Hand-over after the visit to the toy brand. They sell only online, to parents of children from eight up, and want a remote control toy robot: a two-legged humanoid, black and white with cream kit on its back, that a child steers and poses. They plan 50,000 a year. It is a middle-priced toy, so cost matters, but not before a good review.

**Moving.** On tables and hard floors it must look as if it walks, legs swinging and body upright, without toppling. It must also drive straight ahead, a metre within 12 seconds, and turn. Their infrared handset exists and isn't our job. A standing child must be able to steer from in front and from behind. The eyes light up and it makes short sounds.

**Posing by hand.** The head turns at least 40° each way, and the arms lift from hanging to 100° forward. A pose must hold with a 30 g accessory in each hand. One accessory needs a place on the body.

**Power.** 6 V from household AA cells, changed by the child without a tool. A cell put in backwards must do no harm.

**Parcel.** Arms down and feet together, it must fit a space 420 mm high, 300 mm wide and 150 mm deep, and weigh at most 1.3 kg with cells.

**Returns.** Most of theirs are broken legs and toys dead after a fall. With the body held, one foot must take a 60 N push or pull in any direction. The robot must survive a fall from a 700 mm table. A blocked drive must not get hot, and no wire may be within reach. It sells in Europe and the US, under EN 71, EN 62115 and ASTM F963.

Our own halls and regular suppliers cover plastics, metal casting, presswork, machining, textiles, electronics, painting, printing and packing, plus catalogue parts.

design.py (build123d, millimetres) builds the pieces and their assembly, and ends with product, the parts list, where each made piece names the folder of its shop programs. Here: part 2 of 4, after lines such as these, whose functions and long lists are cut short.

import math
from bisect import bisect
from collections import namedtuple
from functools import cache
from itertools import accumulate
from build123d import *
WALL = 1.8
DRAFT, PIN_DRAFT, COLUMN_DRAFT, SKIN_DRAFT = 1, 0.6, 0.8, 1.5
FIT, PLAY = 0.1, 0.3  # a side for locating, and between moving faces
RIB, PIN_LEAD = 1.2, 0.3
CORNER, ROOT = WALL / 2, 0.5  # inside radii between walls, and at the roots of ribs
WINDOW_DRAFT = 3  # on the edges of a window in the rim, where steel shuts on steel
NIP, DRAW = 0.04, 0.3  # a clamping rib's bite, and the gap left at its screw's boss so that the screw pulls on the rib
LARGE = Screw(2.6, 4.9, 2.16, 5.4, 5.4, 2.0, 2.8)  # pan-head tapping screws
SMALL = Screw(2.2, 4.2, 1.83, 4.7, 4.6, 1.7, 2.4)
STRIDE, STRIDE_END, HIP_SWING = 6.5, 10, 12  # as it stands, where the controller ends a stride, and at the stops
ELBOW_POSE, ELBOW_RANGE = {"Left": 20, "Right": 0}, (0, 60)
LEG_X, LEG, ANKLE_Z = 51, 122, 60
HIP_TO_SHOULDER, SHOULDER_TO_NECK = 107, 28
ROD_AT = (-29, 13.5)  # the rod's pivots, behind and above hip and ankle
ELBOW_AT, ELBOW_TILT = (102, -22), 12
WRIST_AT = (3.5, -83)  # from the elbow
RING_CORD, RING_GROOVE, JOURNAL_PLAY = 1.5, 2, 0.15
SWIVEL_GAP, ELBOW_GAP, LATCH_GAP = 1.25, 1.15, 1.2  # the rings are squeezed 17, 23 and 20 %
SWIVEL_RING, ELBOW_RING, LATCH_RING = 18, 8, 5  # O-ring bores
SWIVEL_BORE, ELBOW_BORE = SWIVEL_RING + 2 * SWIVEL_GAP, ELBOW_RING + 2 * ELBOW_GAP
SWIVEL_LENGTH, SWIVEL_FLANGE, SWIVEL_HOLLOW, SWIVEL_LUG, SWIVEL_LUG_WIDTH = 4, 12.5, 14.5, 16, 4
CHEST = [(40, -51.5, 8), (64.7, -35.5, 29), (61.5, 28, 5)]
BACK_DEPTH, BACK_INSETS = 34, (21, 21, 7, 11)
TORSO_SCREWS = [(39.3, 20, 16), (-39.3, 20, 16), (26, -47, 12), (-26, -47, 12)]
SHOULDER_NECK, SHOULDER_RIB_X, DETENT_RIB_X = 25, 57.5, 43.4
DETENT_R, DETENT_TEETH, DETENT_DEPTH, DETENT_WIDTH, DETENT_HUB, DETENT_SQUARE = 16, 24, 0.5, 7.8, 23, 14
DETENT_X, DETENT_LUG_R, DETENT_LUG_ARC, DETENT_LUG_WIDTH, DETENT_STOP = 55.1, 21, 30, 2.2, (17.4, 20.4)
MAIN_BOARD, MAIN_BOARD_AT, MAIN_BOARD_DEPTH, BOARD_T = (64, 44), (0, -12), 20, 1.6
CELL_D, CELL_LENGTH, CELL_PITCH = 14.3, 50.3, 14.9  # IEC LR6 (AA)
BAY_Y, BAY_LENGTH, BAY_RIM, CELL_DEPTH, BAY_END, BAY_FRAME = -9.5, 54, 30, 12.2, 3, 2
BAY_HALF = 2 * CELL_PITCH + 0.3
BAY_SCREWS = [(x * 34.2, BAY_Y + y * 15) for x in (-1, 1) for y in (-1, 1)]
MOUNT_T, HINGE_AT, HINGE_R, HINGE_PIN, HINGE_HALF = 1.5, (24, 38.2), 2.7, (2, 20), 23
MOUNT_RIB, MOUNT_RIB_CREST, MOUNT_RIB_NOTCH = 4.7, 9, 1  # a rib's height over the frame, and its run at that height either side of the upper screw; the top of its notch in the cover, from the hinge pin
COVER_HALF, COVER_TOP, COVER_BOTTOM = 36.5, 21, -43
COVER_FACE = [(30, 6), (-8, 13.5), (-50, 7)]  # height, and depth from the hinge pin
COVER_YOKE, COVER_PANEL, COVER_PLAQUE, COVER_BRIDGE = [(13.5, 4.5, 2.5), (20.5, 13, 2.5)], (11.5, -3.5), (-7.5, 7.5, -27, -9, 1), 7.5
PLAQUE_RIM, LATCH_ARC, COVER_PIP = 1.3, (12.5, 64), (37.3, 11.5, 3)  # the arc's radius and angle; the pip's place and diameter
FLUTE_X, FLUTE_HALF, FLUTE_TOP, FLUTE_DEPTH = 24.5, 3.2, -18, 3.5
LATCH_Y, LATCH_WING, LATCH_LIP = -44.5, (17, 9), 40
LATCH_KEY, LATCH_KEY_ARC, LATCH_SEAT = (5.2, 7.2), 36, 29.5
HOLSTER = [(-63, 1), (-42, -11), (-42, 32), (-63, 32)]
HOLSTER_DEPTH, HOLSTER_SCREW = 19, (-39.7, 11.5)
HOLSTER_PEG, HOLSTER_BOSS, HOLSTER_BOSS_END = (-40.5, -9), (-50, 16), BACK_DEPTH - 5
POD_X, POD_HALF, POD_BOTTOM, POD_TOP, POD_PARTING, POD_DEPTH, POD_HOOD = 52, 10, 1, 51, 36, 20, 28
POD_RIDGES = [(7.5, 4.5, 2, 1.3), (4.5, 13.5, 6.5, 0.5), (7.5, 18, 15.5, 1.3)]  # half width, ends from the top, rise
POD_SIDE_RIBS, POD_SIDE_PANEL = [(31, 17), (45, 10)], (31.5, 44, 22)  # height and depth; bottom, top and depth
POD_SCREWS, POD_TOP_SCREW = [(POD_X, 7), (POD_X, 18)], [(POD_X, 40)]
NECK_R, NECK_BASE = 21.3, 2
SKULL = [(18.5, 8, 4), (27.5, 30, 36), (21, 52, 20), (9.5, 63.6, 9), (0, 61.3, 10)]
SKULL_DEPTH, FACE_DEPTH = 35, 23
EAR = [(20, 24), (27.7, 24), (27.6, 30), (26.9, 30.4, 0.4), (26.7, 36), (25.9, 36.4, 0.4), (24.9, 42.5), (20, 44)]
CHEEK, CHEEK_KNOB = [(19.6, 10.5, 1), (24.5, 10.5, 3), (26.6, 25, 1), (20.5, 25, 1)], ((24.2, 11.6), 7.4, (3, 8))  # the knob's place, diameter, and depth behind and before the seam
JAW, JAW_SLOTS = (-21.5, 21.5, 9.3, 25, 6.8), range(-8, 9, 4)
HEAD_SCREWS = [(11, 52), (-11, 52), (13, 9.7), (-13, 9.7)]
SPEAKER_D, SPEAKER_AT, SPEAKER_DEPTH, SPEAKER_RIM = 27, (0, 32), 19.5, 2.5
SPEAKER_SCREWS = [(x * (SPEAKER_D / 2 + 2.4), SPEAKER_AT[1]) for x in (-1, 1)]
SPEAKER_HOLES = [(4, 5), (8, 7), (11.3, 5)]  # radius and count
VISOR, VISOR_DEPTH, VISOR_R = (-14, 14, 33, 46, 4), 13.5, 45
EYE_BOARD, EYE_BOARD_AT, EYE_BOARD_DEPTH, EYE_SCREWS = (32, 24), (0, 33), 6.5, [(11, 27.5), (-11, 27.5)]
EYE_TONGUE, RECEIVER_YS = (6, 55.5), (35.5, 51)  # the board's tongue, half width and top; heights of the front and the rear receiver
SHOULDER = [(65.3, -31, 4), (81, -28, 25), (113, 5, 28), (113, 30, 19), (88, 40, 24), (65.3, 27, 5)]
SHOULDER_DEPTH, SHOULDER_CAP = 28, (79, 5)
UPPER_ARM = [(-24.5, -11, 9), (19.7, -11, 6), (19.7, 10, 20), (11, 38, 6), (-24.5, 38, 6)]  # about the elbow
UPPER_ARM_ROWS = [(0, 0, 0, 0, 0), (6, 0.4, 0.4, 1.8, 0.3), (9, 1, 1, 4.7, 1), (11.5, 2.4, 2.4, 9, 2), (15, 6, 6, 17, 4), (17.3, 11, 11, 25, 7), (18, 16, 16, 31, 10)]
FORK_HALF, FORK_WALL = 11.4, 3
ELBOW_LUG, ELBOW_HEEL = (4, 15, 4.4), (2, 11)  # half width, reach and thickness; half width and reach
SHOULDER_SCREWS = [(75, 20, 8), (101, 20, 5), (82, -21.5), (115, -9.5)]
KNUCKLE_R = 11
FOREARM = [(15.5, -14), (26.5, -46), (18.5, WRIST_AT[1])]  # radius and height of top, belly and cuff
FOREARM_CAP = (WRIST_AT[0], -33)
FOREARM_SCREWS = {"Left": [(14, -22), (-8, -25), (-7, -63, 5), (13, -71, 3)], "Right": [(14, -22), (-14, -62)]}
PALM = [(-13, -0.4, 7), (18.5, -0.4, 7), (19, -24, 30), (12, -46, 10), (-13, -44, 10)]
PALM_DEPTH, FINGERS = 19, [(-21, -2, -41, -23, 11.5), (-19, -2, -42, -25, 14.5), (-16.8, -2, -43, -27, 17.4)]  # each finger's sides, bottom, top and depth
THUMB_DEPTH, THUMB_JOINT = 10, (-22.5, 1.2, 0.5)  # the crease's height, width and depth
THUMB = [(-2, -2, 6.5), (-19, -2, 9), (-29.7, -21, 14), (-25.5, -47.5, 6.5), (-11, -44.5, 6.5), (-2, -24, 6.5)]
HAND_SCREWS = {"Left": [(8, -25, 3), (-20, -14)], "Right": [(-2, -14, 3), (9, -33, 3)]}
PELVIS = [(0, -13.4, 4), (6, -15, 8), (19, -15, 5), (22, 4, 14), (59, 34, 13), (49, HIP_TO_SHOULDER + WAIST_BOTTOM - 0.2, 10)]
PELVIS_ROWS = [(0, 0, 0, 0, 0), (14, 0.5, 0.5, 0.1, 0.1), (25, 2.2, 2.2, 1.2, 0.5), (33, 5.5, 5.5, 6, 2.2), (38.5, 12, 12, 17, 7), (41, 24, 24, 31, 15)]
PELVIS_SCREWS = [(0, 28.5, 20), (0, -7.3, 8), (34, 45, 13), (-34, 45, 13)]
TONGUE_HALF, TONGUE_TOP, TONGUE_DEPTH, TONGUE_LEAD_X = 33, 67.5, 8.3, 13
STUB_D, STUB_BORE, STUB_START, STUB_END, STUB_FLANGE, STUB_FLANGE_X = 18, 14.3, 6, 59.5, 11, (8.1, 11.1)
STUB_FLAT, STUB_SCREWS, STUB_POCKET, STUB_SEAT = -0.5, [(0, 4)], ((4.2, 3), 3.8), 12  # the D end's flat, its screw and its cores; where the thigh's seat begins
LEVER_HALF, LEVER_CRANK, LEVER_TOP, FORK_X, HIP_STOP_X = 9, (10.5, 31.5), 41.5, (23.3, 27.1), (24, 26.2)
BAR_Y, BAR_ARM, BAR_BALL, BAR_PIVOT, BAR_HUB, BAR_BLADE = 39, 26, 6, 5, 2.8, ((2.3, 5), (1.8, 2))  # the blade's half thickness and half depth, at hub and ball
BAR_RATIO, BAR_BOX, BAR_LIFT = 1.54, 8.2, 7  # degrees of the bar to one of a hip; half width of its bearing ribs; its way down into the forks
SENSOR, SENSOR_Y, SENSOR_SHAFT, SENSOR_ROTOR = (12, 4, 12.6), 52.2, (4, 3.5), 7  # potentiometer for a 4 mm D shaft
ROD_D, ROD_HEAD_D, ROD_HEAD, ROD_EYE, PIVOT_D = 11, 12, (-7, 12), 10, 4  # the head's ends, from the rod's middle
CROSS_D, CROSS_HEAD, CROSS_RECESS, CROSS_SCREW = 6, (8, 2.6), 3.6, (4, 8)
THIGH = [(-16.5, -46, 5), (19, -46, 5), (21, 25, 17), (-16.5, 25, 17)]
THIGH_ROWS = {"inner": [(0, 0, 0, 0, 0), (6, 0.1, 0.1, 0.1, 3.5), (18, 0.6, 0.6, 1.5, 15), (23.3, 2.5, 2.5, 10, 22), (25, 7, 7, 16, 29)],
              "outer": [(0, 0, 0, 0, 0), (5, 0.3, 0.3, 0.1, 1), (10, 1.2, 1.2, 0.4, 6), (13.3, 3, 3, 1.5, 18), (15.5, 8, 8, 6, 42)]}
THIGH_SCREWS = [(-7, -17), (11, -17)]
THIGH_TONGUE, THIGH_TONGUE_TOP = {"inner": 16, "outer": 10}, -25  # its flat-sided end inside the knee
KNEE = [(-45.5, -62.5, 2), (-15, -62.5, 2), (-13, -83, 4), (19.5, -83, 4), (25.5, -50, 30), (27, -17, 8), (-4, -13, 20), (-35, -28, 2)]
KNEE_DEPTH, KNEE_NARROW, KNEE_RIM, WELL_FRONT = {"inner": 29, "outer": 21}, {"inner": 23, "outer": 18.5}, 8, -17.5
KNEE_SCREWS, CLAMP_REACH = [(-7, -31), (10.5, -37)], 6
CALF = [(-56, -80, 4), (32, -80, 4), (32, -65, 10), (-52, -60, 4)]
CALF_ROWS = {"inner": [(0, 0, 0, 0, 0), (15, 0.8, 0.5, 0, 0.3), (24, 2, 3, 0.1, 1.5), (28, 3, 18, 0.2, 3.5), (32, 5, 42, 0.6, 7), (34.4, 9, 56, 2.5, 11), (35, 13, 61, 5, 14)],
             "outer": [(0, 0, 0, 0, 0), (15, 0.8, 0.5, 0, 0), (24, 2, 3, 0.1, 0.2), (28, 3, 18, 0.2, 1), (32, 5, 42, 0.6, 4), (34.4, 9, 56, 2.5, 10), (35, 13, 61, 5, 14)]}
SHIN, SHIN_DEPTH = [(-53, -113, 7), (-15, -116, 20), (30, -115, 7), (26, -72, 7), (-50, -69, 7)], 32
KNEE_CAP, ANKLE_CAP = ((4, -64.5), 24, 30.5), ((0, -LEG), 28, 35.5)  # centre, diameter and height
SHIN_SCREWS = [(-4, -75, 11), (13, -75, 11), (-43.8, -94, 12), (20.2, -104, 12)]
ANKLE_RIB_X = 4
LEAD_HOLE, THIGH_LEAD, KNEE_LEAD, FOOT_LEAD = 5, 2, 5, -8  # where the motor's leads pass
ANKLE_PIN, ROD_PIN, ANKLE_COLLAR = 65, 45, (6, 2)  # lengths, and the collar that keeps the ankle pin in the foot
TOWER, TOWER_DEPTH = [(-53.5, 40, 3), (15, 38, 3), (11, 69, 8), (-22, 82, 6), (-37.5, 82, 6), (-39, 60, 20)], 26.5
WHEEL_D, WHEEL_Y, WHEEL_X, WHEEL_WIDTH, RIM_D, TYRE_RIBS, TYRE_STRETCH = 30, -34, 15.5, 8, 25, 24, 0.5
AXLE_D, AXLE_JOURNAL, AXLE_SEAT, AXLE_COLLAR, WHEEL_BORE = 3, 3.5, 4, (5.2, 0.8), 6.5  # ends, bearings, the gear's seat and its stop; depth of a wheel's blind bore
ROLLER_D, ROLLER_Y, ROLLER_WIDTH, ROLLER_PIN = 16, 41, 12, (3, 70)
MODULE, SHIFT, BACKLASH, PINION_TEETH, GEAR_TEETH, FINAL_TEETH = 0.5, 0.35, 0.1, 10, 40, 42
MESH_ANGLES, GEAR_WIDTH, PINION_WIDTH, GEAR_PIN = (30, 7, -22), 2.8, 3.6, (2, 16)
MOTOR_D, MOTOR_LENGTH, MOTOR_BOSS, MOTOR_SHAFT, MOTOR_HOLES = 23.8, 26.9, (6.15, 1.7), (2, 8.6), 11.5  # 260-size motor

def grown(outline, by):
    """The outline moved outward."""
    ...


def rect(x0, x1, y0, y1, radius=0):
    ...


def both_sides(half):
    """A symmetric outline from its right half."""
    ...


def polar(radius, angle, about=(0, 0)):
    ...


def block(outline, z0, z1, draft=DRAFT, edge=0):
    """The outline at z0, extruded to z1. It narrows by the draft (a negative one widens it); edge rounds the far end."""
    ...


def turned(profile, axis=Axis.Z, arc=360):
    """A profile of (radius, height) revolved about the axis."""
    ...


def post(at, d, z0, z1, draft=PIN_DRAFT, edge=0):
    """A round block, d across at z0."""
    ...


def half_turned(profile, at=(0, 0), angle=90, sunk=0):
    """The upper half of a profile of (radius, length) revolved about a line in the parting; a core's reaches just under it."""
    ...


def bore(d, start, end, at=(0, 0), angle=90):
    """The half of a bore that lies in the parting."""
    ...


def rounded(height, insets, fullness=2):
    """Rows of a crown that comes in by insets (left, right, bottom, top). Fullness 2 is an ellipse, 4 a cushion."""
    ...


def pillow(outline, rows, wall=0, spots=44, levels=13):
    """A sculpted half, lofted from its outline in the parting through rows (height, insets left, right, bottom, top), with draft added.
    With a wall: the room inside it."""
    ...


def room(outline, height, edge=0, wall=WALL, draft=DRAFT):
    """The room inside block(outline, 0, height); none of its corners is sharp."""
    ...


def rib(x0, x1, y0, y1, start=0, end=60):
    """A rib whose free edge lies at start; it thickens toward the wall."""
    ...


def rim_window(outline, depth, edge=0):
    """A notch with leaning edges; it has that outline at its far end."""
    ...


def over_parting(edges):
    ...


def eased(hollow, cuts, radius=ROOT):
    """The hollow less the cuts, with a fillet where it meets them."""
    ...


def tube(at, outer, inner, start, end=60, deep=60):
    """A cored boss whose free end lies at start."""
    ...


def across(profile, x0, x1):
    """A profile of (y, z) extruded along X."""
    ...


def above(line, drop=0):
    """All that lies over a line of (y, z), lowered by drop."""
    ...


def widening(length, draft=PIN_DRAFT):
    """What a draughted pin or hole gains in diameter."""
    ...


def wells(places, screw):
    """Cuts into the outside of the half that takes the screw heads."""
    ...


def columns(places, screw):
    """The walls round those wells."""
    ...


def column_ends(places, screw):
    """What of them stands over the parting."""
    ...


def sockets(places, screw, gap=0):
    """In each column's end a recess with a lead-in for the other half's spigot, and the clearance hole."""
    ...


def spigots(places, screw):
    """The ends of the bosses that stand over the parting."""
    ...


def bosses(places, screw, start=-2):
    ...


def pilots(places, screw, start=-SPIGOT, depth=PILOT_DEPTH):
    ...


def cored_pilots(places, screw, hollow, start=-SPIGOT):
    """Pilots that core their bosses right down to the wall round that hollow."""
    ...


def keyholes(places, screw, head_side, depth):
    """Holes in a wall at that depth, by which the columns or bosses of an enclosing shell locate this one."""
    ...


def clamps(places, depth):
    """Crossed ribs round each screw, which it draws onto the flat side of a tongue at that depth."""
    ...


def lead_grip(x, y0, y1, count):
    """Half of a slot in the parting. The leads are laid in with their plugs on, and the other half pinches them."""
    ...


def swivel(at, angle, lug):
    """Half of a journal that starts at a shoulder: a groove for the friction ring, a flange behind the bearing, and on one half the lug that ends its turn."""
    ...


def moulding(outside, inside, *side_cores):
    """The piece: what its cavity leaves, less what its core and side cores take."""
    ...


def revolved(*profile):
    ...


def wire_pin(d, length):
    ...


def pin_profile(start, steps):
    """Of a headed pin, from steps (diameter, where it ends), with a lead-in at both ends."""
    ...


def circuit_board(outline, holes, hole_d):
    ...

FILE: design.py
HINGE_KNURLS = [(1 - HINGE_PIN[1] / 2, -1)]


def make_hinge_pin():
    """Knurled where it sits in the mount."""
    return wire_pin(*HINGE_PIN)


@cache
def backpack_cover_forms():
    """Parted at the hinge pin. A ridged lid with a raised yoke, a sunk middle panel and two flutes."""
    y, skirt, lip = HINGE_AT[0], BACK_DEPTH + MOUNT_T - HINGE_AT[1], LATCH_LIP - HINGE_AT[1]
    outline, face = rect(-COVER_HALF, COVER_HALF, COVER_BOTTOM, COVER_TOP, 2.5), [(*c, 6 * (k == 1)) for k, c in enumerate(COVER_FACE)]
    yoke = block(both_sides([*COVER_YOKE, (COVER_HALF - 0.2, COVER_YOKE[-1][1], 2), (COVER_HALF - 0.2, COVER_TOP - 0.2, 2.3)]), 5, 20).cut(above(COVER_FACE, -1.9)).solid()
    keeper_rib = rib(-26, 26, BAY_Y - 0.6, BAY_Y + 0.6, BAY_RIM - CELL_DEPTH + CELL_D / 2 + PLAY - HINGE_AT[1], 20)  # keeps the cells in
    keeper = keeper_rib - Pos(0, 0, -1) * above([(-50, 0), (50, 0)])
    panel_floor = [(5, 11), (-36, lip, 5), (-50, lip)]
    panel = lambda by: block(rect(-COVER_PANEL[0] - by, COVER_PANEL[0] + by, -55, COVER_PANEL[1] + by, 1 + by), -3, 20, -3) & above(panel_floor, by)
    flutes = lambda by: [block(rect(x - FLUTE_HALF - by, x + FLUTE_HALF + by, -55, FLUTE_TOP + by, 1 + by), 0, 20, -10) & above(COVER_FACE, FLUTE_DEPTH + by) for x in (-FLUTE_X, FLUTE_X)]
    with BuildPart() as outside:
        add(block(outline, 0, 20) - above(face))
        fillet([e for e in outside.edges() if e.bounding_box().min.Z > 5 and e.bounding_box().size.X < 70 or e.center().Z > 5 and abs(e.center().Y + 8) > 10], 1.5)
        add(yoke.fillet(1.3, yoke.faces().sort_by(Axis.Z)[-1].edges()))
        add([panel(0), *flutes(0)], mode=Mode.SUBTRACT)
        add(block(rect(*COVER_PLAQUE), 2, 20) - above(panel_floor, -0.7))
        add(block(grown(rect(*COVER_PLAQUE), -PLAQUE_RIM), 2, 20, -DRAFT) & above(panel_floor, -0.2), mode=Mode.SUBTRACT)
        arc = turned([(LATCH_ARC[0] - 0.6, lip - 0.5), (LATCH_ARC[0] + 0.6, lip - 0.5), (LATCH_ARC[0] + 0.5, 6), (LATCH_ARC[0] - 0.5, 6)], arc=LATCH_ARC[1])
        add(Location((0, LATCH_Y, 0), 90 - LATCH_ARC[1] / 2) * arc - above(panel_floor, -0.6))  # shows the latch's turn
        add(post(COVER_PIP[:2], COVER_PIP[2], 0, 4, edge=1))
        add(block(outline, 0, skirt))
        add([turned(rect(0, 2.1, PLAY - HINGE_HALF, HINGE_HALF - PLAY), Axis((0, y, 0), (1, 0, 0))), across([(COVER_TOP - 1, -1.5), (y, -1.5), (y + 0.6, 1.9), (COVER_TOP - 1, 7.5)], -COVER_BRIDGE, COVER_BRIDGE)])
        add(keeper)
    with BuildPart() as inside:
        hollow = eased(block([(x, y, 1.4) for x, y, _ in grown(outline, -WALL)], skirt - 0.5, 20), [above(face, WALL)], CORNER)
        add(eased(eased(hollow, [panel(WALL), *flutes(WALL)], CORNER), [keeper_rib]))
        add([block(rect(-LATCH_WING[0] / 2 - 0.6, LATCH_WING[0] / 2 + 0.6, -50, LATCH_Y + LATCH_WING[1] / 2 + 0.6), skirt - 0.5, lip + 1),
             *[block(rect(math.copysign(COVER_HALF - 1, x) - 2, math.copysign(COVER_HALF - 1, x) + 2, at - 2.6, at + 2.6), skirt - 0.5, -0.5) for x, at in BAY_SCREWS]])
        # notches for the mount's ribs, behind its knuckles
        add([block(rect(*sorted((x * (BAY_HALF - 2 * PLAY), x * (BAY_HALF + WALL + ROOT + PLAY))), COVER_TOP - 2 * WALL, COVER_TOP + 1), skirt - 0.5, MOUNT_RIB_NOTCH) for x in (-1, 1)])
    pins = [turned(rect(0, HINGE_PIN[0] / 2 + 0.08, COVER_HALF - HINGE_PIN[1] - 1, 80), Axis((0, y, 0), (x, 0, 0))) for x in (1, -1)]
    return outside.part, inside.part, *pins


def make_backpack_cover():
    return moulding(*backpack_cover_forms())


@cache
def latch_forms():
    """A turn button, parted under its wing. A key, webbed to its stem, runs in an arched slot of the back."""
    (length, width), stand = LATCH_WING, LATCH_LIP + PLAY - BACK_DEPTH - 0.2
    end = -stand - (BACK_DEPTH + 0.2 - LATCH_SEAT) - LATCH_GAP
    with BuildPart() as outside:
        add(block(rect(-width / 2, width / 2, -length / 2, length / 2, 3), 0, 2.4, 2, 1))
        add(block(rect(-1.6, 1.6, 0.6 - length / 2, length / 2 - 0.6, 1.4), 1, 6.5, 2, 1))
        add([post((0, 0), 7.4, 0, -stand), post((0, 0), LATCH_RING + 0.04, -stand, end), block(rect(-1.2, 1.2, -LATCH_KEY[0] - 0.5, -2), 0, PLAY - stand),
             Rot(0, 0, 270 - LATCH_KEY_ARC / 2) * turned(rect(*LATCH_KEY, -stand - 2, 0), arc=LATCH_KEY_ARC)])
    with BuildPart() as inside:
        add(pilots([(0, 0)], SMALL, end, 10))
    return outside.part, inside.part


def make_latch():
    return moulding(*latch_forms())


@cache
def holster_forms():
    """An open pocket on a gusset plate; a side core draws upward out of the pocket."""
    (left, low), (right, lowest), (_, top), _ = HOLSTER
    mouth = across([(top + 0.2, -1), (top - 3.5, 25), (50, 25), (50, -1)], -70, -30)
    with BuildPart() as outside:
        add(block([(*c, 1.5) for c in HOLSTER], 0, HOLSTER_DEPTH, edge=1))
        add([block([(-48, -7, 1), (-37.3, -22, 0.8), (-37.3, HOLSTER_SCREW[1] + 3.2, 1.5), (-48, HOLSTER_SCREW[1] + 3.2, 1)], 0, WALL), post(HOLSTER_PEG, 3, 0, -3, edge=0.4),
             post(HOLSTER_BOSS, SMALL.boss + FIT, 0, HOLSTER_BOSS_END - BACK_DEPTH),
             *[block(rect(x - 1.6, x + 1.6, y, top, 0.8), HOLSTER_DEPTH - 1, HOLSTER_DEPTH + 1, 10) for x, y in ((left + 4.5, low), (right - 5, lowest + 6.5))]])
        add(mouth, mode=Mode.SUBTRACT)
    with BuildPart() as inside:
        add([post(HOLSTER_SCREW, SMALL.clear, -1, 4, 0), *pilots([HOLSTER_BOSS], SMALL, HOLSTER_BOSS_END - BACK_DEPTH, 5.3)])
    upward = Plane((0, top + 1, 0), x_dir=(1, 0, 0), z_dir=(0, -1, 0)).location
    section = rect(left + WALL + 0.1, right - WALL - 0.1, WALL - 0.2, HOLSTER_DEPTH - WALL + 0.2, 1.5)
    pocket = upward * (block(section, 0, 50, PIN_DRAFT) + block(section, 0, -40, 0))
    return outside.part, inside.part, eased(pocket, [block([(left, low + 2.4), (right, lowest + 2.4), (right, -40), (left, -40)], -1, 30, 0)], CORNER)


def make_holster():
    return moulding(*holster_forms())


POD_OUTLINE = rect(POD_X - POD_HALF, POD_X + POD_HALF, POD_BOTTOM, POD_TOP, 2.5)


@cache
def pod_back_forms():
    slope = [(POD_TOP + 4, POD_DEPTH - 13), (POD_TOP - 19, POD_DEPTH, 4), (POD_BOTTOM - 4, POD_DEPTH)]
    with BuildPart() as outside:
        add(block(POD_OUTLINE, 0, POD_DEPTH + 2) - above(slope))
        fillet([e for e in outside.edges() if e.bounding_box().min.Z > 5 and (e.bounding_box().size.X < 10 or not 25 < e.center().Y < 40)], 1.5)
        add([*[block(rect(POD_X - half, POD_X + half, POD_TOP - low, POD_TOP - high, 0.8), 8, 25) - above(slope, -rise) for half, low, high, rise in POD_RIDGES],
             block(rect(POD_X - 3.3, POD_X + 3.3, 17, 22, 1), POD_DEPTH - 1, POD_DEPTH + 1, 10),
             *[block(rect(*sorted(POD_X + x * (POD_HALF + v) for v in (-1.5, 1)), y - 1, y + 1), 0, z) for x in (-1, 1) for y, z in POD_SIDE_RIBS], *spigots(POD_TOP_SCREW, SMALL)])
    with BuildPart() as inside:
        add(eased(room(POD_OUTLINE, POD_DEPTH + 4), [above(slope, WALL + 0.1)], CORNER))
        cores = [*cored_pilots(POD_TOP_SCREW, SMALL, inside.part), *cored_pilots(POD_SCREWS, LARGE, inside.part, 0)]
        add([*bosses(POD_TOP_SCREW, SMALL), *bosses(POD_SCREWS, LARGE)], mode=Mode.SUBTRACT)
        add(cores)
    return outside.part, inside.part


@cache
def pod_front_forms():
    """A plate on the back, and a hood that reaches over the shoulder."""
    hood = rect(POD_X - POD_HALF, POD_X + POD_HALF, CHEST[-1][1] + 0.5, POD_TOP, 2.5)
    with BuildPart() as outside:
        add(block(POD_OUTLINE, 0, POD_PARTING - BACK_DEPTH))
        add([block(hood, 0, POD_HOOD, edge=1.8), block(rect(POD_X - 5.5, POD_X + 5.5, POD_TOP - 1.5, POD_TOP + 0.8, 0.8), 0, POD_HOOD - 4),
             block(rect(POD_X - POD_HALF - 0.7, POD_X + POD_HALF + 0.7, *POD_SIDE_PANEL[:2], 0.6), 0, POD_SIDE_PANEL[2])])
        add(wells(POD_TOP_SCREW, SMALL), mode=Mode.SUBTRACT)
    with BuildPart() as inside:
        add(room(hood, POD_HOOD))
        add(columns(POD_TOP_SCREW, SMALL), mode=Mode.SUBTRACT)
        add([*sockets(POD_TOP_SCREW, SMALL), *[post(at, LARGE.clear, -1, 4, 0) for at in POD_SCREWS]])
    return outside.part, inside.part


def make_pod_back():
    return moulding(*pod_back_forms())


def make_pod_front():
    return mirror(moulding(*pod_front_forms()), Plane.YZ)


# ---------------------------------------------------------------- head
def neck(wall=0):
    return half_turned([(0, NECK_BASE + wall - 0.8), (NECK_R - wall, NECK_BASE + wall + 0.8, wall / 2), (NECK_R + 2.4 - wall, 25), (12 - wall, 34), (0, 34)], sunk=2 * bool(wall))


def ears(depth):
    """Stepped plates on both sides of the helmet, over the cheek guards."""
    plate = block(EAR, 0, depth) + block(CHEEK, 0, depth - 2.5, edge=0.8)
    return [plate, plate.mirror(Plane.YZ)]


def cheek_knobs(front, wall=0):
    (x, y), d, depths = CHEEK_KNOB
    return [post((way * x, y), d - 2 * wall, -bool(wall), depths[front] - wall, DRAFT, 0.5 if wall else 1.2) for way in (-1, 1)]


@cache
def head_back_forms():
    rows = rounded(SKULL_DEPTH, (22, 22, 24, 24), 2.15)
    with BuildPart() as outside:
        add(pillow(both_sides(SKULL), rows))
        add([neck(), *ears(8), *cheek_knobs(False)])
        add(swivel((0, NECK_BASE), -90, False))
        add(wells(HEAD_SCREWS, SMALL), mode=Mode.SUBTRACT)
    with BuildPart() as inside:
        add(eased(pillow(both_sides(SKULL), rows, WALL) + neck(WALL), [tube(SPEAKER_AT, SPEAKER_D + 2.8, SPEAKER_D - 2, SPEAKER_DEPTH), *columns(HEAD_SCREWS[:2], SMALL)]))
        add(cheek_knobs(False, WALL))
        add([*columns(HEAD_SCREWS[2:], SMALL), *bosses(SPEAKER_SCREWS, SMALL, SPEAKER_DEPTH)], mode=Mode.SUBTRACT)
        holes = [post(polar(r, 90 + 360 * (k + n % 2 / 2) / count, SPEAKER_AT), 1.6, SKULL_DEPTH - 8, SKULL_DEPTH + 1, DRAFT) for n, (r, count) in enumerate(SPEAKER_HOLES) for k in range(count)]
        add([*sockets(HEAD_SCREWS, SMALL), bore(SWIVEL_HOLLOW, -10, 6), post(SPEAKER_AT, SPEAKER_D + 0.3, SPEAKER_DEPTH - 1, SPEAKER_DEPTH + SPEAKER_RIM),
             *pilots(SPEAKER_SCREWS, SMALL, SPEAKER_DEPTH, 6.5), *holes])
    return outside.part, inside.part


@cache
def head_front_forms():
    """The face has a visor slot and a slotted jaw."""
    rows, jaw = rounded(FACE_DEPTH, (16, 16, 9, 27), 2.2), rect(*JAW)
    with BuildPart() as outside:
        add(pillow(both_sides(SKULL), rows))
        add([neck(), *ears(6.5), *cheek_knobs(True), block(jaw, 0, FACE_DEPTH + 2, 4, 4.5)])
        add([swivel((0, NECK_BASE), -90, True), *spigots(HEAD_SCREWS, SMALL)])
    with BuildPart() as inside:
        add(pillow(both_sides(SKULL), rows, WALL))
        add([neck(WALL), *cheek_knobs(True, WALL), room(jaw, FACE_DEPTH + 2, 4.5, draft=4)])
        cores = cored_pilots(HEAD_SCREWS, SMALL, inside.part)
        add([*bosses(HEAD_SCREWS, SMALL), *bosses(EYE_SCREWS, SMALL, VISOR_DEPTH + 1.5)], mode=Mode.SUBTRACT)
        add([*cores, *pilots(EYE_SCREWS, SMALL, VISOR_DEPTH + 1.5, 6.3), bore(SWIVEL_HOLLOW, -10, 6),
             block(grown(rect(*VISOR), 0.2), VISOR_DEPTH, FACE_DEPTH + 3), *[block(rect(x - 0.9, x + 0.9, 15, 21, 0.8), FACE_DEPTH - 2, FACE_DEPTH + 4) for x in JAW_SLOTS]])
    return outside.part, inside.part


def make_head_back():
    return moulding(*head_back_forms())


def make_head_front():
    return mirror(moulding(*head_front_forms()), Plane.YZ)


@cache
def visor_forms():
    """A tinted window for the eye lamps and the front receiver, which sees 35 degrees above level through it."""
    height, stand = FACE_DEPTH + 1 - VISOR_DEPTH, VISOR_DEPTH - EYE_BOARD_DEPTH - BOARD_T
    front = lambda wall: Solid.make_sphere(VISOR_R - wall, Plane((0, VISOR[2] + 1, height - VISOR_R), x_dir=(0, 0, -1), z_dir=(0, 1, 0)))
    with BuildPart() as outside:
        add(block(rect(*VISOR), 0, height + 1) & front(0))
        add(block(rect(-14.5, 14.5, EYE_SCREWS[0][1] - 3.2, VISOR[2] + 4.5, 3), 0, 1.5))
        add([post(at, 5.4, 0, -stand) for at in EYE_SCREWS])
    with BuildPart() as inside:
        add(room(rect(*VISOR), height + 3, wall=1.5) & front(1.5))
        fillet(inside.faces().sort_by(Axis.Z)[-1].edges(), 0.75)
        add([post(at, SMALL.clear + 0.15, -stand - 1, 3) for at in EYE_SCREWS])
    return outside.part, inside.part


def make_visor():
    return moulding(*visor_forms())


EYE_BOARD_HOLES = [(x - EYE_BOARD_AT[0], y - EYE_BOARD_AT[1]) for x, y in EYE_SCREWS]
EYE_BOARD_OUTLINE = both_sides([(EYE_BOARD[0] / 2, -EYE_BOARD[1] / 2, 2), (EYE_BOARD[0] / 2, EYE_BOARD[1] / 2, 2), (EYE_TONGUE[0], EYE_BOARD[1] / 2, 1), (EYE_TONGUE[0], EYE_TONGUE[1] - EYE_BOARD_AT[1], 2)])


def make_eye_board():
    """Two lamps and a receiver behind the visor."""
    return circuit_board(EYE_BOARD_OUTLINE, EYE_BOARD_HOLES, SMALL.clear)


# ---------------------------------------------------------------- arms
ELBOW_FRAME = Location((*ELBOW_AT, 0), ELBOW_TILT)
TRUNNION_R = ELBOW_BORE / 2 - JOURNAL_PLAY
ELBOW_RING_X = FORK_HALF + FORK_WALL / 2


def fork(by=0):
    """The arch between the cheeks of the upper arm."""
    half, radius = FORK_HALF + by, FORK_HALF - 2.5 + 1.5 * by
    return ELBOW_FRAME * block([(-half, -30), (half, -30), (half, half, radius), (-half, half, radius)], -2, 35, -PIN_DRAFT)


@cache
def shoulder_skin(wall=0):
    """An egg-shaped shoulder that runs into the forked upper arm."""
    with BuildPart() as skin:
        add(pillow(SHOULDER, rounded(SHOULDER_DEPTH, (5, 29, 30, 27), 2.2), wall))
        add(ELBOW_FRAME * pillow(UPPER_ARM, UPPER_ARM_ROWS, wall, 32))
        add(fork(FORK_WALL * bool(wall)), mode=Mode.SUBTRACT)
    return skin.part


def shoulder_windows(back):
    """The core of the square, the elbow's bore, and in the arch a slot for the forearm's lug."""
    core, reach, (half, top, thick) = DETENT_SQUARE / 2 - 2, FORK_HALF + FORK_WALL + 0.25, ELBOW_LUG
    return [block(rect(40, 60, -core, core), -1, core, WINDOW_DRAFT), bore(ELBOW_BORE, -reach, reach, ELBOW_AT, ELBOW_TILT),
            ELBOW_FRAME * rim_window(rect(-half - 0.3, half + 0.3, FORK_HALF - 2, top + 1.3), KNUCKLE_R + PLAY if back else thick)]


@cache
def shoulder_forms(back):
    flange, r, square = DETENT_X + 0.2, SHOULDER_NECK / 2, DETENT_SQUARE / 2
    root = half_turned([(0, flange - 0.5), (r + 2, flange + 0.3), (r + 2, SHOULDER_RIB_X - PLAY - 0.1), (r, SHOULDER_RIB_X - PLAY), (r, SHOULDER[0][0] + 2), (0, SHOULDER[0][0] + 2)], angle=0)
    cap = Pos(*SHOULDER_CAP, SHOULDER_DEPTH) * turned([(0, -4), (9.8, -4), (9.6, 0.6, 1.2), (4.5, 2.4, 12), (0, 2.4)])
    elbow_cap = half_turned([(0, 18), (6.5, 18), (6.5, 20.5, 1), (0, 21.4)], ELBOW_AT, ELBOW_TILT)
    with BuildPart() as outside:
        add(shoulder_skin())
        add([root, block(rect(DETENT_RIB_X + 1.5, flange + 1, -square, square), 0, square, PIN_DRAFT), cap, elbow_cap])  # neck and square
        if back:
            add(column_ends(SHOULDER_SCREWS, SMALL))
            add(wells(SHOULDER_SCREWS, SMALL), mode=Mode.SUBTRACT)
        else:
            add(spigots(SHOULDER_SCREWS, SMALL))
    with BuildPart() as inside:
        add(shoulder_skin(WALL))
        add(half_turned([(0, flange + 1.6), (r - 2, flange + 2.2), (r - 2, 72), (0, 72)], angle=0, sunk=15))
        add((columns if back else bosses)(SHOULDER_SCREWS, SMALL), mode=Mode.SUBTRACT)
        add([*(sockets(SHOULDER_SCREWS, SMALL) if back else cored_pilots(SHOULDER_SCREWS, SMALL, shoulder_skin(WALL))), *shoulder_windows(back)])
    return outside.part, inside.part


def barrel(wall=0):
    """The forearm's bulb, with a thick cuff as the wrist's bearing."""
    (top_r, top), (belly_r, belly), (cuff_r, cuff) = FOREARM
    top, cuff = top - wall, cuff + (SWIVEL_LENGTH - 0.3 if wall else 0)
    side = Edge.make_spline([(top, top_r - wall), (top - 9, belly_r - 5 - wall), (belly, belly_r - wall), (cuff + 14, belly_r - 3 - wall), (cuff + 0.3, cuff_r - wall / 2)])
    lines = Wire.make_polygon([side @ 1, (cuff - 0.3, 0), (top + 0.5, 0), side @ 0], close=False)
    sunk = 2 * bool(wall)
    return Location((WRIST_AT[0], 0, 0), 90) * Solid.revolve(Face(Wire([side, *lines.edges()])).rotate(Axis.X, -sunk), 180 + 2 * sunk, Axis.X)


def knuckle(wall=0):
    r = KNUCKLE_R - wall
    return half_turned([(0, r), (r, r, r - 0.4), (r + 0.1, -13, 5), (r + 5, -18.5), (r + 2, -24), (0, -24)], angle=90 + ELBOW_TILT, sunk=2 * bool(wall))


def elbow_stops():
    """On the knuckle's front half: a lug that meets the end of the arch's slot with the arm straight, and a heel that meets the arch with it bent.."""
    (half, top, thick), (heel_half, heel) = ELBOW_LUG, ELBOW_HEEL
    low, high = (Vector(FORK_HALF + (z + 2) * math.tan(math.radians(PIN_DRAFT)), z).rotate(Axis.Z, ELBOW_RANGE[1]) for z in (2, heel))
    profile = [(low.X, 0), (low.X, low.Y), (high.X, high.Y), (-22, high.Y + 1), (-22, 0)]
    stops = [block(rect(-half, half, KNUCKLE_R - 3, top, 1), 0, thick), across(profile, -5, 5) & block(rect(-heel_half - 0.2, heel_half + 0.2, -30, 10), 0, 25)]
    return [Rot(0, 0, ELBOW_TILT) * stop for stop in stops]


@cache
def forearm_forms(side, back):
    screws, root, end = FOREARM_SCREWS[side], ELBOW_RING / 2, FORK_HALF + FORK_WALL + 0.1
    groove = ELBOW_RING_X - RING_GROOVE / 2, ELBOW_RING_X + RING_GROOVE / 2
    trunnion = [(0, 8), (TRUNNION_R, 8), (TRUNNION_R, groove[0] - 0.06), (root, groove[0]), (root, groove[1]), (TRUNNION_R, groove[1] + 0.06),
                (TRUNNION_R, end - 0.15), (0, end + 0.15)]
    with BuildPart() as outside:
        add(barrel())
        add(knuckle())
        add([*[half_turned(trunnion, angle=ELBOW_TILT + turn) for turn in (0, 180)],
             Pos(*FOREARM_CAP, FOREARM[1][0] - 0.4) * Rot(-11, 0, 0) * post((0, 0), 14.5, -3, 0.1, 12, 0.6), *(column_ends(screws, SMALL) if back else [])])
        if back:
            add(wells(screws, SMALL), mode=Mode.SUBTRACT)
        else:
            add([*spigots(screws, SMALL), *elbow_stops()])
    with BuildPart() as inside:
        add(barrel(WALL))
        add(knuckle(WALL))
        ledge = WRIST_AT[1] + SWIVEL_LENGTH
        stops = [rib(*sorted((WRIST_AT[0] + x * (SWIVEL_FLANGE + 0.6), WRIST_AT[0] + x * 26)), ledge - 1, ledge + 2.4, SWIVEL_LUG_WIDTH / 2 - 0.05) for x in (-1, 1)]
        web = Rot(0, 0, ELBOW_TILT) * rib(-0.75, 0.75, 3, KNUCKLE_R)  # under the lug
        add(columns(screws, SMALL) if back else [*bosses(screws, SMALL), *stops, web], mode=Mode.SUBTRACT)
        add([*(sockets(screws, SMALL) if back else cored_pilots(screws, SMALL, barrel(WALL))), bore(3.4, -20, 20, angle=ELBOW_TILT), bore(SWIVEL_BORE, -3, SWIVEL_LENGTH + 1, WRIST_AT)])
    return outside.part, inside.part

@cache
def hand_skin(wall=0):
    """A fist: palm, stepped curled fingers, and a thumb with a crease at its joint."""
    joint, width, deep = THUMB_JOINT
    crease = block(rect(-35, -21.5, joint - width / 2, joint + width / 2), -1, THUMB_DEPTH + 1, -DRAFT) - block(grown(THUMB, -deep), -0.5, THUMB_DEPTH - deep, edge=6 - deep)
    with BuildPart() as skin:
        add(pillow(PALM, rounded(PALM_DEPTH, (8, 10, 12, 9), 2.8), wall, 32))
        add(room(THUMB, THUMB_DEPTH, 6) if wall else block(THUMB, 0, THUMB_DEPTH, edge=6) - crease)
        for *sides, depth in FINGERS:  # the fingers step back one from the other, so that they leave the mould
            add(room(rect(*sides, 7), depth, 3) if wall else block(rect(*sides, 7), 0, depth, edge=3))
    return skin.part


@cache
def hand_forms(side, back):
    screws = HAND_SCREWS[side]
    with BuildPart() as outside:
        add(hand_skin())
        add(swivel((0, -PLAY), 90, back))
        if back:
            add(column_ends(screws, SMALL))
            add(wells(screws, SMALL), mode=Mode.SUBTRACT)
        else:
            add(spigots(screws, SMALL))
    with BuildPart() as inside:
        add(hand_skin(WALL))
        add((columns if back else bosses)(screws, SMALL), mode=Mode.SUBTRACT)
        add([*(sockets(screws, SMALL) if back else cored_pilots(screws, SMALL, hand_skin(WALL))), bore(SWIVEL_HOLLOW, -5, 10)])
    return outside.part, inside.part


@cache
def make_right_shoulder_back():
    return moulding(*shoulder_forms(True))


@cache
def make_left_shoulder_front():
    return moulding(*shoulder_forms(False))


def make_left_shoulder_back():
    return mirror(make_right_shoulder_back(), Plane.YZ)


def make_right_shoulder_front():
    return mirror(make_left_shoulder_front(), Plane.YZ)


def make_right_forearm_back():
    return moulding(*forearm_forms("Right", True))


def make_right_forearm_front():
    return mirror(moulding(*forearm_forms("Right", False)), Plane.YZ)


def make_left_forearm_back():
    return mirror(moulding(*forearm_forms("Left", True)), Plane.YZ)


def make_left_forearm_front():
    return moulding(*forearm_forms("Left", False))


def make_right_hand_back():
    return moulding(*hand_forms("Right", True))


def make_right_hand_front():
    return mirror(moulding(*hand_forms("Right", False)), Plane.YZ)


def make_left_hand_back():
    return mirror(moulding(*hand_forms("Left", True)), Plane.YZ)


def make_left_hand_front():
    return moulding(*hand_forms("Left", False))


# ---------------------------------------------------------------- pelvis and hips
WAIST_KEYS = [(x, y + HIP_TO_SHOULDER, reach) for x, y, reach in TORSO_SCREWS[2:]]
CROSS_ARM_END, CROSS_HALF = LEG_X + ROD_HEAD[0] - 0.2, LEG_X + ROD_HEAD[1] - CROSS_RECESS + 0.2
FORK_ROOT = BAR_Y - BAR_BALL / 2 - 0.5


def stub_girth(x):
    """The hip stub's diameter at that distance from the robot's middle."""
    return STUB_D - widening(x - STUB_FLANGE_X[1])


def cross_axis(way):
    return Axis((0, ROD_AT[1], -ROD_AT[0]), (way, 0, 0))


def rib_pair(x0, x1, *more):
    return [rib(*sorted((x * x0, x * x1)), *more) for x in (-1, 1)]


def hip_ribs(back):
    """Bearing and thrust ribs either side of each stub's flange, and the levers' stops."""
    swing, half = math.radians(HIP_SWING), LEVER_HALF - widening(HIP_STOP_X[0] - STUB_FLANGE_X[0]) / 2
    swung = above([(y, half / math.cos(swing) + y * math.tan(swing)) for y in (0, 60)])
    return [*rib_pair(STUB_START, STUB_FLANGE_X[0] - PLAY, -30, ROD_AT[1] - CROSS_D / 2 - 0.5 if back else STUB_FLANGE + 2),
            *rib_pair(STUB_FLANGE_X[1] + PLAY, STUB_FLANGE_X[1] + PLAY + 1.5, -30, 6), *[stop & swung for stop in rib_pair(*HIP_STOP_X, LEVER_CRANK[1] + 1.5, PELVIS[-1][1], 5)]]


def bar_ribs(back):
    """A box of ribs that carries the coupling bar, and the sensor's seat."""
    top, low, seat, sensor_top = PELVIS[-1][1], BAR_Y - BAR_HUB - PLAY, SENSOR[0] / 2 + FIT, SENSOR_Y + SENSOR[1]
    ribs = [rib(-BAR_BOX, BAR_BOX, low - 2, low), rib(-BAR_BOX, BAR_BOX, top - 1.6, SENSOR_Y - 0.2, 0, TONGUE_DEPTH - 1), *rib_pair(BAR_BOX - RIB - 0.3, BAR_BOX - 0.3, low - 1, top, 9),
            *rib_pair(seat, seat + WALL, top - 1, sensor_top, 0, TONGUE_DEPTH - 1)]
    if back:
        return [*ribs, rib(-1.8, 1.8, PELVIS_SCREWS[0][1] + 2.9, low - 1)]
    # the bar and its sensor are slid down into the forks in the open back half; two ribs of the front half then keep them there
    return [*ribs, rib(-BAR_BOX, BAR_BOX, BAR_Y + BAR_HUB + PLAY, BAR_Y + BAR_HUB + PLAY + 1.5), rib(-4.5, 4.5, sensor_top + 0.2, sensor_top + 0.2 + WALL, 3, TONGUE_DEPTH - 1)]


@cache
def pelvis_forms(back):
    """The back half carries the cross arms."""
    tongue = rect(-TONGUE_HALF, TONGUE_HALF, PELVIS[-1][1] - 6, TONGUE_TOP, 3.2)  # stands up inside the torso
    arm = [(0, 15), ((ROD_HEAD_D + widening(CROSS_ARM_END - 15)) / 2, 15), (ROD_HEAD_D / 2, CROSS_ARM_END, 0.3), (0, CROSS_ARM_END)]
    bearing = [(0, STUB_FLANGE_X[1]), (STUB_D / 2 + FIT, STUB_FLANGE_X[1]), (stub_girth(40) / 2 + FIT, 40), (0, 40)]
    with BuildPart() as outside:
        skin, upstand = pillow(both_sides(PELVIS), PELVIS_ROWS), block(tongue, 0, TONGUE_DEPTH, edge=WALL)
        add([skin, upstand])
        fillet(over_parting(new_edges(skin, upstand, combined=outside.part)), CORNER)
        if back:
            add([*[turned(arm, cross_axis(way)) for way in (1, -1)], *column_ends(PELVIS_SCREWS, LARGE)])
            add(wells(PELVIS_SCREWS, LARGE), mode=Mode.SUBTRACT)
    with BuildPart() as inside:
        hollow = pillow(both_sides(PELVIS), PELVIS_ROWS, WALL)
        holes = sockets(PELVIS_SCREWS, LARGE) if back else cored_pilots(PELVIS_SCREWS, LARGE, hollow)
        add(eased(hollow, hip_ribs(back)))
        add(room(tongue, TONGUE_DEPTH))
        half = 2.8 if back else RIB / 2
        webs = [rib(x - half, x + half, *sorted(y + math.copysign(v, y) for v in (1.5, 9)), 0 if back else reach + 1) for x, y, reach in PELVIS_SCREWS[1:]]  # from columns and bosses to the wall
        add([*bar_ribs(back), *(columns if back else bosses)(PELVIS_SCREWS, LARGE), *webs], mode=Mode.SUBTRACT)
        in_box = lambda size: max(-size.min.X, size.max.X) < BAR_BOX - RIB and BAR_Y - BAR_HUB - 0.4 < size.min.Y < BAR_Y + 8 and size.max.Z > 20 and size.min.Z > 8.9
        fillet([edge for edge in inside.edges() if in_box(edge.bounding_box())], ROOT)
        add([*holes, *[seat for a in (0, 180) for seat in (half_turned(bearing, angle=a, sunk=15), bore(STUB_D + 2 * FIT, STUB_START - 0.8, STUB_FLANGE_X[0] + 1, angle=a))],
             bore(BAR_PIVOT + 2 * FIT, BAR_Y - BAR_HUB - 3.2, SENSOR_Y + 1), *keyholes(WAIST_KEYS, LARGE, back, TONGUE_DEPTH),
             *[lead_grip(x, TONGUE_TOP - 3, TONGUE_TOP + 1, count) for x, count in ((-TONGUE_LEAD_X, 2), (0, 3), (TONGUE_LEAD_X, 2))]])
    r = CROSS_D / 2 + FIT
    pin = [(0, 19), (r - widening(7) / 2, 19), (r + widening(CROSS_ARM_END - 26) / 2, CROSS_ARM_END), (r + 0.7, CROSS_ARM_END + 0.5), (0, CROSS_ARM_END + 0.5)]
    return outside.part, inside.part, *([turned(pin, cross_axis(way)) for way in (1, -1)] if back else [])


def make_pelvis_back():
    return moulding(*pelvis_forms(True))


def make_pelvis_front():
    return mirror(moulding(*pelvis_forms(False)), Plane.YZ)


def lever_ramp():
    """What the core takes from under the stub's cranked lever."""
    (low, high), near = LEVER_CRANK, FORK_X[0] - STUB_FLANGE_X[0]
    return across([(low + 1, -1), (low + 1.5, 0), (high + 1.5, near), (50, near), (50, -1)], -12, 12) & block(rect(-11.5, 11.5, 0, LEVER_TOP + 4), -1, near + 1, WINDOW_DRAFT)


@cache
def hip_stub_forms():
    """A hollow journal with a flange and a long cranked lever, parted at the flange. It passes through the thigh's inner half, and its D end is screwed
    into the outer half. The motor's plug passes the bore and comes out under the D.."""
    start, flange, step, end, near, far = (x - STUB_FLANGE_X[0] for x in (STUB_START, STUB_FLANGE_X[1], LEG_X, STUB_END, *FORK_X))
    slot, (low, high), ((pocket_x, pocket_y), pocket_d) = BAR_BALL / 2 + FIT, LEVER_CRANK, STUB_POCKET
    lever = block(rect(-LEVER_HALF, LEVER_HALF, 2, LEVER_TOP), 0, far + 1, PIN_DRAFT) - above([(0, flange), (low, flange, 2), (high, far, 3), (50, far)])
    fork = both_sides([(slot, FORK_ROOT, 1), (slot, LEVER_TOP - 1.2), (slot + 1.2, LEVER_TOP + 0.8)])
    with BuildPart() as outside:
        add([post((0, 0), 2 * STUB_FLANGE, 0, flange), lever, post((0, 0), STUB_D, flange, end, edge=0.5), post((0, 0), STUB_D, 0, start, 0, 0.3)])
        add([block(rect(-12, 12, -12, STUB_FLAT), step, end + 1, -PIN_DRAFT), *[post((x * pocket_x, pocket_y), pocket_d, end + 0.1, step + 0.5) for x in (-1, 1)],
             *[post(at, LARGE.pilot + 0.08, end + 0.5, step) for at in STUB_SCREWS], block(fork, far + 0.5, near - 0.5, PIN_DRAFT)], mode=Mode.SUBTRACT)
    with BuildPart() as inside:
        add(post((0, 0), STUB_BORE, start - 1, step + 0.5) - block(rect(-12, 12, STUB_FLAT - 0.1, 12), step - WALL, end, 0))
        add(lever_ramp())
    return outside.part, inside.part


def make_hip_stub():
    return moulding(*hip_stub_forms())


def sensor_flat(by=0):
    return block(rect(-3, 3, SENSOR_Y - BAR_Y + 0.1 - 2 * by, 25), SENSOR_SHAFT[1] - SENSOR_SHAFT[0] / 2 + by, 4, 0)


@cache
def coupling_bar_forms():
    """Die-cast. It rocks between the hip levers, so that one leg goes back as the other goes forward, and its D end turns the hip sensor.."""
    r, hub, tip = BAR_PIVOT / 2, BAR_PIVOT / 2 + 1.3, SENSOR_SHAFT[0] / 2
    foot, shoulder, end = -BAR_HUB - 2.6, SENSOR_Y - BAR_Y - 0.2, SENSOR_Y - BAR_Y + SENSOR[1]
    with BuildPart() as bar:
        for x, sizes in ((-BAR_ARM, BAR_BLADE[1]), (0, BAR_BLADE[0]), (BAR_ARM, BAR_BLADE[1])):
            with BuildSketch(Plane.YZ.offset(x)):
                Ellipse(*sizes)
        loft(ruled=True)
        add(turned([(0, foot - 0.1), (r, foot + 0.1, 0.5), (r, -BAR_HUB - 0.05), (hub, -BAR_HUB), (hub, BAR_HUB), (r, BAR_HUB + 0.05), (r, shoulder), (tip, shoulder + 0.05),
                    (tip, end - 0.1, 0.4), (0, end + 0.1)], Axis.Y))
        with Locations((BAR_ARM, 0), (-BAR_ARM, 0)):
            Sphere(BAR_BALL / 2, rotation=(0, 90, 0))
        add(sensor_flat(), mode=Mode.SUBTRACT)
    return bar.part, None


def make_coupling_bar():
    return moulding(*coupling_bar_forms())


CROSS_PROFILE = pin_profile(-CROSS_HALF, [(CROSS_D, CROSS_HALF), (CROSS_HEAD[0], CROSS_HALF + CROSS_HEAD[1])])
CROSS_SLOT, CROSS_TAPPED = (1.2, 1.4), CROSS_SCREW[1] + 2


def make_cross_shaft():
    """Carries both rods. Its slotted head keeps one on, and a screw in its tapped end the other."""
    core, depth = 0.825 * CROSS_SCREW[0] / 2, CROSS_TAPPED + 2
    with BuildPart() as shaft:
        add(revolved(*CROSS_PROFILE))
        with Locations((0, 0, CROSS_HALF + CROSS_HEAD[1])):
            Box(10, CROSS_SLOT[0], 2 * CROSS_SLOT[1], mode=Mode.SUBTRACT)
        add(Pos(0, 0, -CROSS_HALF) * turned([(0, 0), (CROSS_SCREW[0] / 2, 0), (CROSS_SCREW[0] / 2, CROSS_TAPPED), (core, CROSS_TAPPED), (core, depth), (0, depth + 1)]), mode=Mode.SUBTRACT)
    return shaft.part


@cache
def rod_forms():
    """Keeps the sole level. Cored from the front; a side core makes each eye. Its T head runs on in line with the cross arm, and hides the shaft's head or screw."""
    head, eye, (near, far) = Axis((0, 0, 0), (1, 0, 0)), Axis((0, -LEG, 0), (1, 0, 0)), ROD_HEAD
    floor, r, recess = far - CROSS_RECESS, CROSS_D / 2 + FIT, CROSS_HEAD[0] / 2 + 0.2
    with BuildPart() as outside:
        add(turned([(0, -2), (ROD_D / 2, -2), (ROD_D / 2 - 1, 2 - LEG), (0, 2 - LEG)], Axis.Y))
        add([turned([(0, a - 0.1), (d / 2, a + 0.1, 0.3), (d / 2, b - 0.1, 0.8), (0, b + 0.1)], axis) for d, a, b, axis in ((ROD_HEAD_D, near, far, head), (ROD_EYE, -ROD_EYE / 2, ROD_EYE / 2, eye))])
    with BuildPart() as inside:
        add(block([(-2.3, 3.6 - LEG, 1.5), (2.3, 3.6 - LEG, 1.5), (3.2, -4.8, 1.5), (-3.2, -4.8, 1.5)], -7, 2, edge=1))
    pins = [turned([(0, near - 1), (r, near - 1), (r + widening(floor - near) / 2, floor), (recess, floor), (recess + 0.05, far + 1), (recess + 0.05, 45), (0, 45)], head),
            turned([(0, -6), (PIVOT_D / 2 + FIT - 0.01, -6), (PIVOT_D / 2 + FIT + 0.11, 6), (PIVOT_D / 2 + FIT + 0.11, 45), (0, 45)], eye)]
    return outside.part, inside.part, *pins


@cache
def make_right_rod():
    return moulding(*rod_forms())


def make_left_rod():
    return mirror(make_right_rod(), Plane.YZ)


# ---------------------------------------------------------------- legs: the knee's screws clamp the thigh, and the shin's the knee, into one link; the inner halves take the screw heads
@cache
def thigh_forms(half):
    """The hip stub sits in a seat of each half, so that they take a sideways pull at the foot as a pair."""
    inner, rows, flat, end = half == "inner", THIGH_ROWS[half], THIGH_TONGUE[half], STUB_END - LEG_X
    tongue = lambda wall: block(rect(-30, 30, -60, THIGH_TONGUE_TOP + wall), flat - wall, 40, -DRAFT)
    d_seat = lambda by, z0, z1, draft: post((0, 0), stub_girth(LEG_X + z0) + 2 * by, z0, z1, draft) & block(rect(-14, 14, STUB_FLAT - by, 14), z0, z1, draft)
    with BuildPart() as outside:
        add(pillow(THIGH, rows, 0, 32))
        add(tongue(0), mode=Mode.SUBTRACT)
        if inner:
            add([*wells(THIGH_SCREWS, SMALL), post((0, 0), stub_girth(LEG_X - STUB_SEAT + 1) + 2 * FIT, STUB_SEAT - 1, 30, -PIN_DRAFT)], mode=Mode.SUBTRACT)
        else:
            add(spigots(THIGH_SCREWS, SMALL))
            add([post(at, LARGE.well, end + WALL, 30, -PIN_DRAFT) for at in STUB_SCREWS], mode=Mode.SUBTRACT)
    with BuildPart() as inside:
        add(pillow(THIGH, rows, WALL, 32))
        holes = sockets(THIGH_SCREWS, SMALL) if inner else cored_pilots(THIGH_SCREWS, SMALL, inside.part)
        if inner:
            add([tongue(WALL), *columns(THIGH_SCREWS, SMALL), post((0, 0), STUB_D + 2.8, STUB_SEAT, 30, -DRAFT)], mode=Mode.SUBTRACT)
        else:
            add([tongue(WALL), *bosses(THIGH_SCREWS, SMALL), d_seat(1.6, PLAY, 20, -PIN_DRAFT) - d_seat(0.02, 0, 21, PIN_DRAFT),
                 *[post(at, LARGE.well + 4.4, end, 20, -PIN_DRAFT) for at in STUB_SCREWS]], mode=Mode.SUBTRACT)
            holes += [post(at, LARGE.clear, end - 1, end + WALL + 0.5, 0) for at in STUB_SCREWS]
        add([*holes, *keyholes(KNEE_SCREWS, LARGE, inner, flat), bore(LEAD_HOLE, -50, -42, (THIGH_LEAD, 0))])
    return outside.part, inside.part


def knee_taper(half):
    return [(0, KNEE_DEPTH[half]), (-27, KNEE_DEPTH[half], 20), (-47, KNEE_NARROW[half], 20), (-90, KNEE_NARROW[half])]


def knee_windows(half):
    """The open well, the opening for the thigh, and a slot for the rod in the well's floor."""
    floor = KNEE[0][1] + WALL
    return [block(rect(-55, WELL_FRONT - RIB - 0.4, floor + 0.3, -5), -1, KNEE_DEPTH[half], WINDOW_DRAFT) - above(knee_taper(half), KNEE_RIM - 1),
            block(rect(WELL_FRONT + 0.3, THIGH[2][0] + 1.3, -24, -5), -1, THIGH_ROWS[half][-1][0] + PLAY, WINDOW_DRAFT),
            rim_window(rect(ROD_AT[0] - 8.4, ROD_AT[0] + 8.6, floor - 5, floor + 0.9), ROD_D / 2 + 1)]


@cache
def knee_forms(half):
    """Two cheeks round an open well, and a tongue that goes down into the shin."""
    inner, depth, narrow, floor, taper = half == "inner", KNEE_DEPTH[half], KNEE_NARROW[half], KNEE[0][1] + WALL, knee_taper(half)
    with BuildPart() as outside:
        add(block(KNEE, 0, depth + 2) - above(taper))
        if inner:
            add(wells(KNEE_SCREWS, LARGE), mode=Mode.SUBTRACT)
        else:
            add(spigots(KNEE_SCREWS, LARGE))
    with BuildPart() as inside:
        hollow = eased(room(KNEE, depth + 4), [above(taper, WALL)], CORNER)
        holes = sockets(KNEE_SCREWS, LARGE, DRAW) if inner else cored_pilots(KNEE_SCREWS, LARGE, hollow)
        add(eased(hollow, [rib(WELL_FRONT - RIB, WELL_FRONT, floor - 1, -20)]))
        add([*(columns if inner else bosses)(KNEE_SCREWS, LARGE), *clamps(KNEE_SCREWS, THIGH_TONGUE[half])], mode=Mode.SUBTRACT)
        add([*holes, *keyholes(SHIN_SCREWS[:2], LARGE, inner, narrow), *knee_windows(half), bore(LEAD_HOLE, -88, -79, (KNEE_LEAD, 0))])
    return outside.part, inside.part


def shin_skin(half, wall=0):
    """A box under a flared cuff, with round caps at knee and ankle."""
    caps = [post(at, d - 2 * wall, -bool(wall), height - wall, DRAFT, 5.5 - wall) for at, d, height in (KNEE_CAP, ANKLE_CAP)]
    with BuildPart() as skin:
        add(pillow(CALF, CALF_ROWS[half], wall, 36))
        add(room(SHIN, SHIN_DEPTH, 5) if wall else block(SHIN, 0, SHIN_DEPTH, edge=5))
        add(caps)
    return skin.part


def shin_windows(half):
    """For the knee's tongue and the foot's tower."""
    return [rim_window(rect(KNEE[0][0] + 0.2, KNEE[4][0] - 1.4, -69.3, -48), KNEE_NARROW[half] + 0.2), rim_window(rect(-46.5, 17, -140, -110), TOWER_DEPTH + 0.5, 2)]


@cache
def shin_forms(half):
    inner = half == "inner"
    with BuildPart() as outside:
        add(shin_skin(half))
        if inner:
            add(column_ends(SHIN_SCREWS, LARGE))
            add(wells(SHIN_SCREWS, LARGE), mode=Mode.SUBTRACT)
    # ribs stiffen the side wall round the ankle's boss, and webs tie the front screw's column or boss to the walls
    (x, y, reach), t, clear = SHIN_SCREWS[-1], RIB / 2, TOWER_DEPTH + 2 * PLAY
    start = 0 if inner else reach + 1
    ankle_ribs = [rib(k * ANKLE_RIB_X - t, k * ANKLE_RIB_X + t, -140, SHIN_SCREWS[0][1], clear) for k in (-1, 1)]
    ribs = [rib(-60, x, y - t, y + t, clear), rib(x, 40, y - t, y + t, start), rib(x - t, x + t, -120, y, start)]
    with BuildPart() as inside:
        hollow = shin_skin(half, WALL)
        holes = [*sockets(SHIN_SCREWS[:2], LARGE, DRAW), *sockets(SHIN_SCREWS[2:], LARGE)] if inner else cored_pilots(SHIN_SCREWS, LARGE, hollow)
        posts = (columns if inner else bosses)(SHIN_SCREWS, LARGE)
        add(eased(hollow, [*ankle_ribs, *posts[2:]]))
        add([*posts[:2], *clamps(SHIN_SCREWS[:2], KNEE_NARROW[half]), *ribs,
             tube(ANKLE_CAP[0], PIVOT_D + 3.8, PIVOT_D + 0.44, TOWER_DEPTH + PLAY, deep=ANKLE_PIN / 2 - TOWER_DEPTH)], mode=Mode.SUBTRACT)
        add([*holes, *shin_windows(half)])
    return outside.part, inside.part


@cache
def make_right_thigh_outer():
    return moulding(*thigh_forms("outer"))


@cache
def make_left_thigh_inner():
    return moulding(*thigh_forms("inner"))


def make_left_thigh_outer():
    return mirror(make_right_thigh_outer(), Plane.YZ)


def make_right_thigh_inner():
    return mirror(make_left_thigh_inner(), Plane.YZ)


@cache
def make_right_knee_outer():
    return moulding(*knee_forms("outer"))


@cache
def make_left_knee_inner():
    return moulding(*knee_forms("inner"))


def make_left_knee_outer():
    return mirror(make_right_knee_outer(), Plane.YZ)


def make_right_knee_inner():
    return mirror(make_left_knee_inner(), Plane.YZ)


@cache
def make_right_shin_outer():
    return moulding(*shin_forms("outer"))


@cache
def make_left_shin_inner():
    return moulding(*shin_forms("inner"))


def make_left_shin_outer():
    return mirror(make_right_shin_outer(), Plane.YZ)


def make_right_shin_inner():
    return mirror(make_left_shin_inner(), Plane.YZ)


# ---------------------------------------------------------------- feet; both share all their pieces
AXLE_AT, ROLLER_AT, ANKLE_AT = (WHEEL_Y, WHEEL_D / 2), (ROLLER_Y, ROLLER_D / 2), (0, ANKLE_Z)
ROD_FOOT = (ROD_AT[0], ANKLE_Z + ROD_AT[1])
SECOND_AT = polar(MODULE * (FINAL_TEETH + PINION_TEETH) / 2, MESH_ANGLES[0], AXLE_AT)
FIRST_AT = polar(MODULE * (GEAR_TEETH + PINION_TEETH) / 2, MESH_ANGLES[1], SECOND_AT)
MOTOR_AT = polar(MODULE * (GEAR_TEETH + PINION_TEETH) / 2, MESH_ANGLES[2], FIRST_AT)
MOTOR_SCREWS = [polar(k * MOTOR_HOLES / 2, MESH_ANGLES[2] + 90, MOTOR_AT) for k in (-1, 1)]
GEAR_RATIO = FINAL_TEETH * GEAR_TEETH ** 2 / PINION_TEETH ** 3
AXLE_HALF = WHEEL_X + WHEEL_BORE
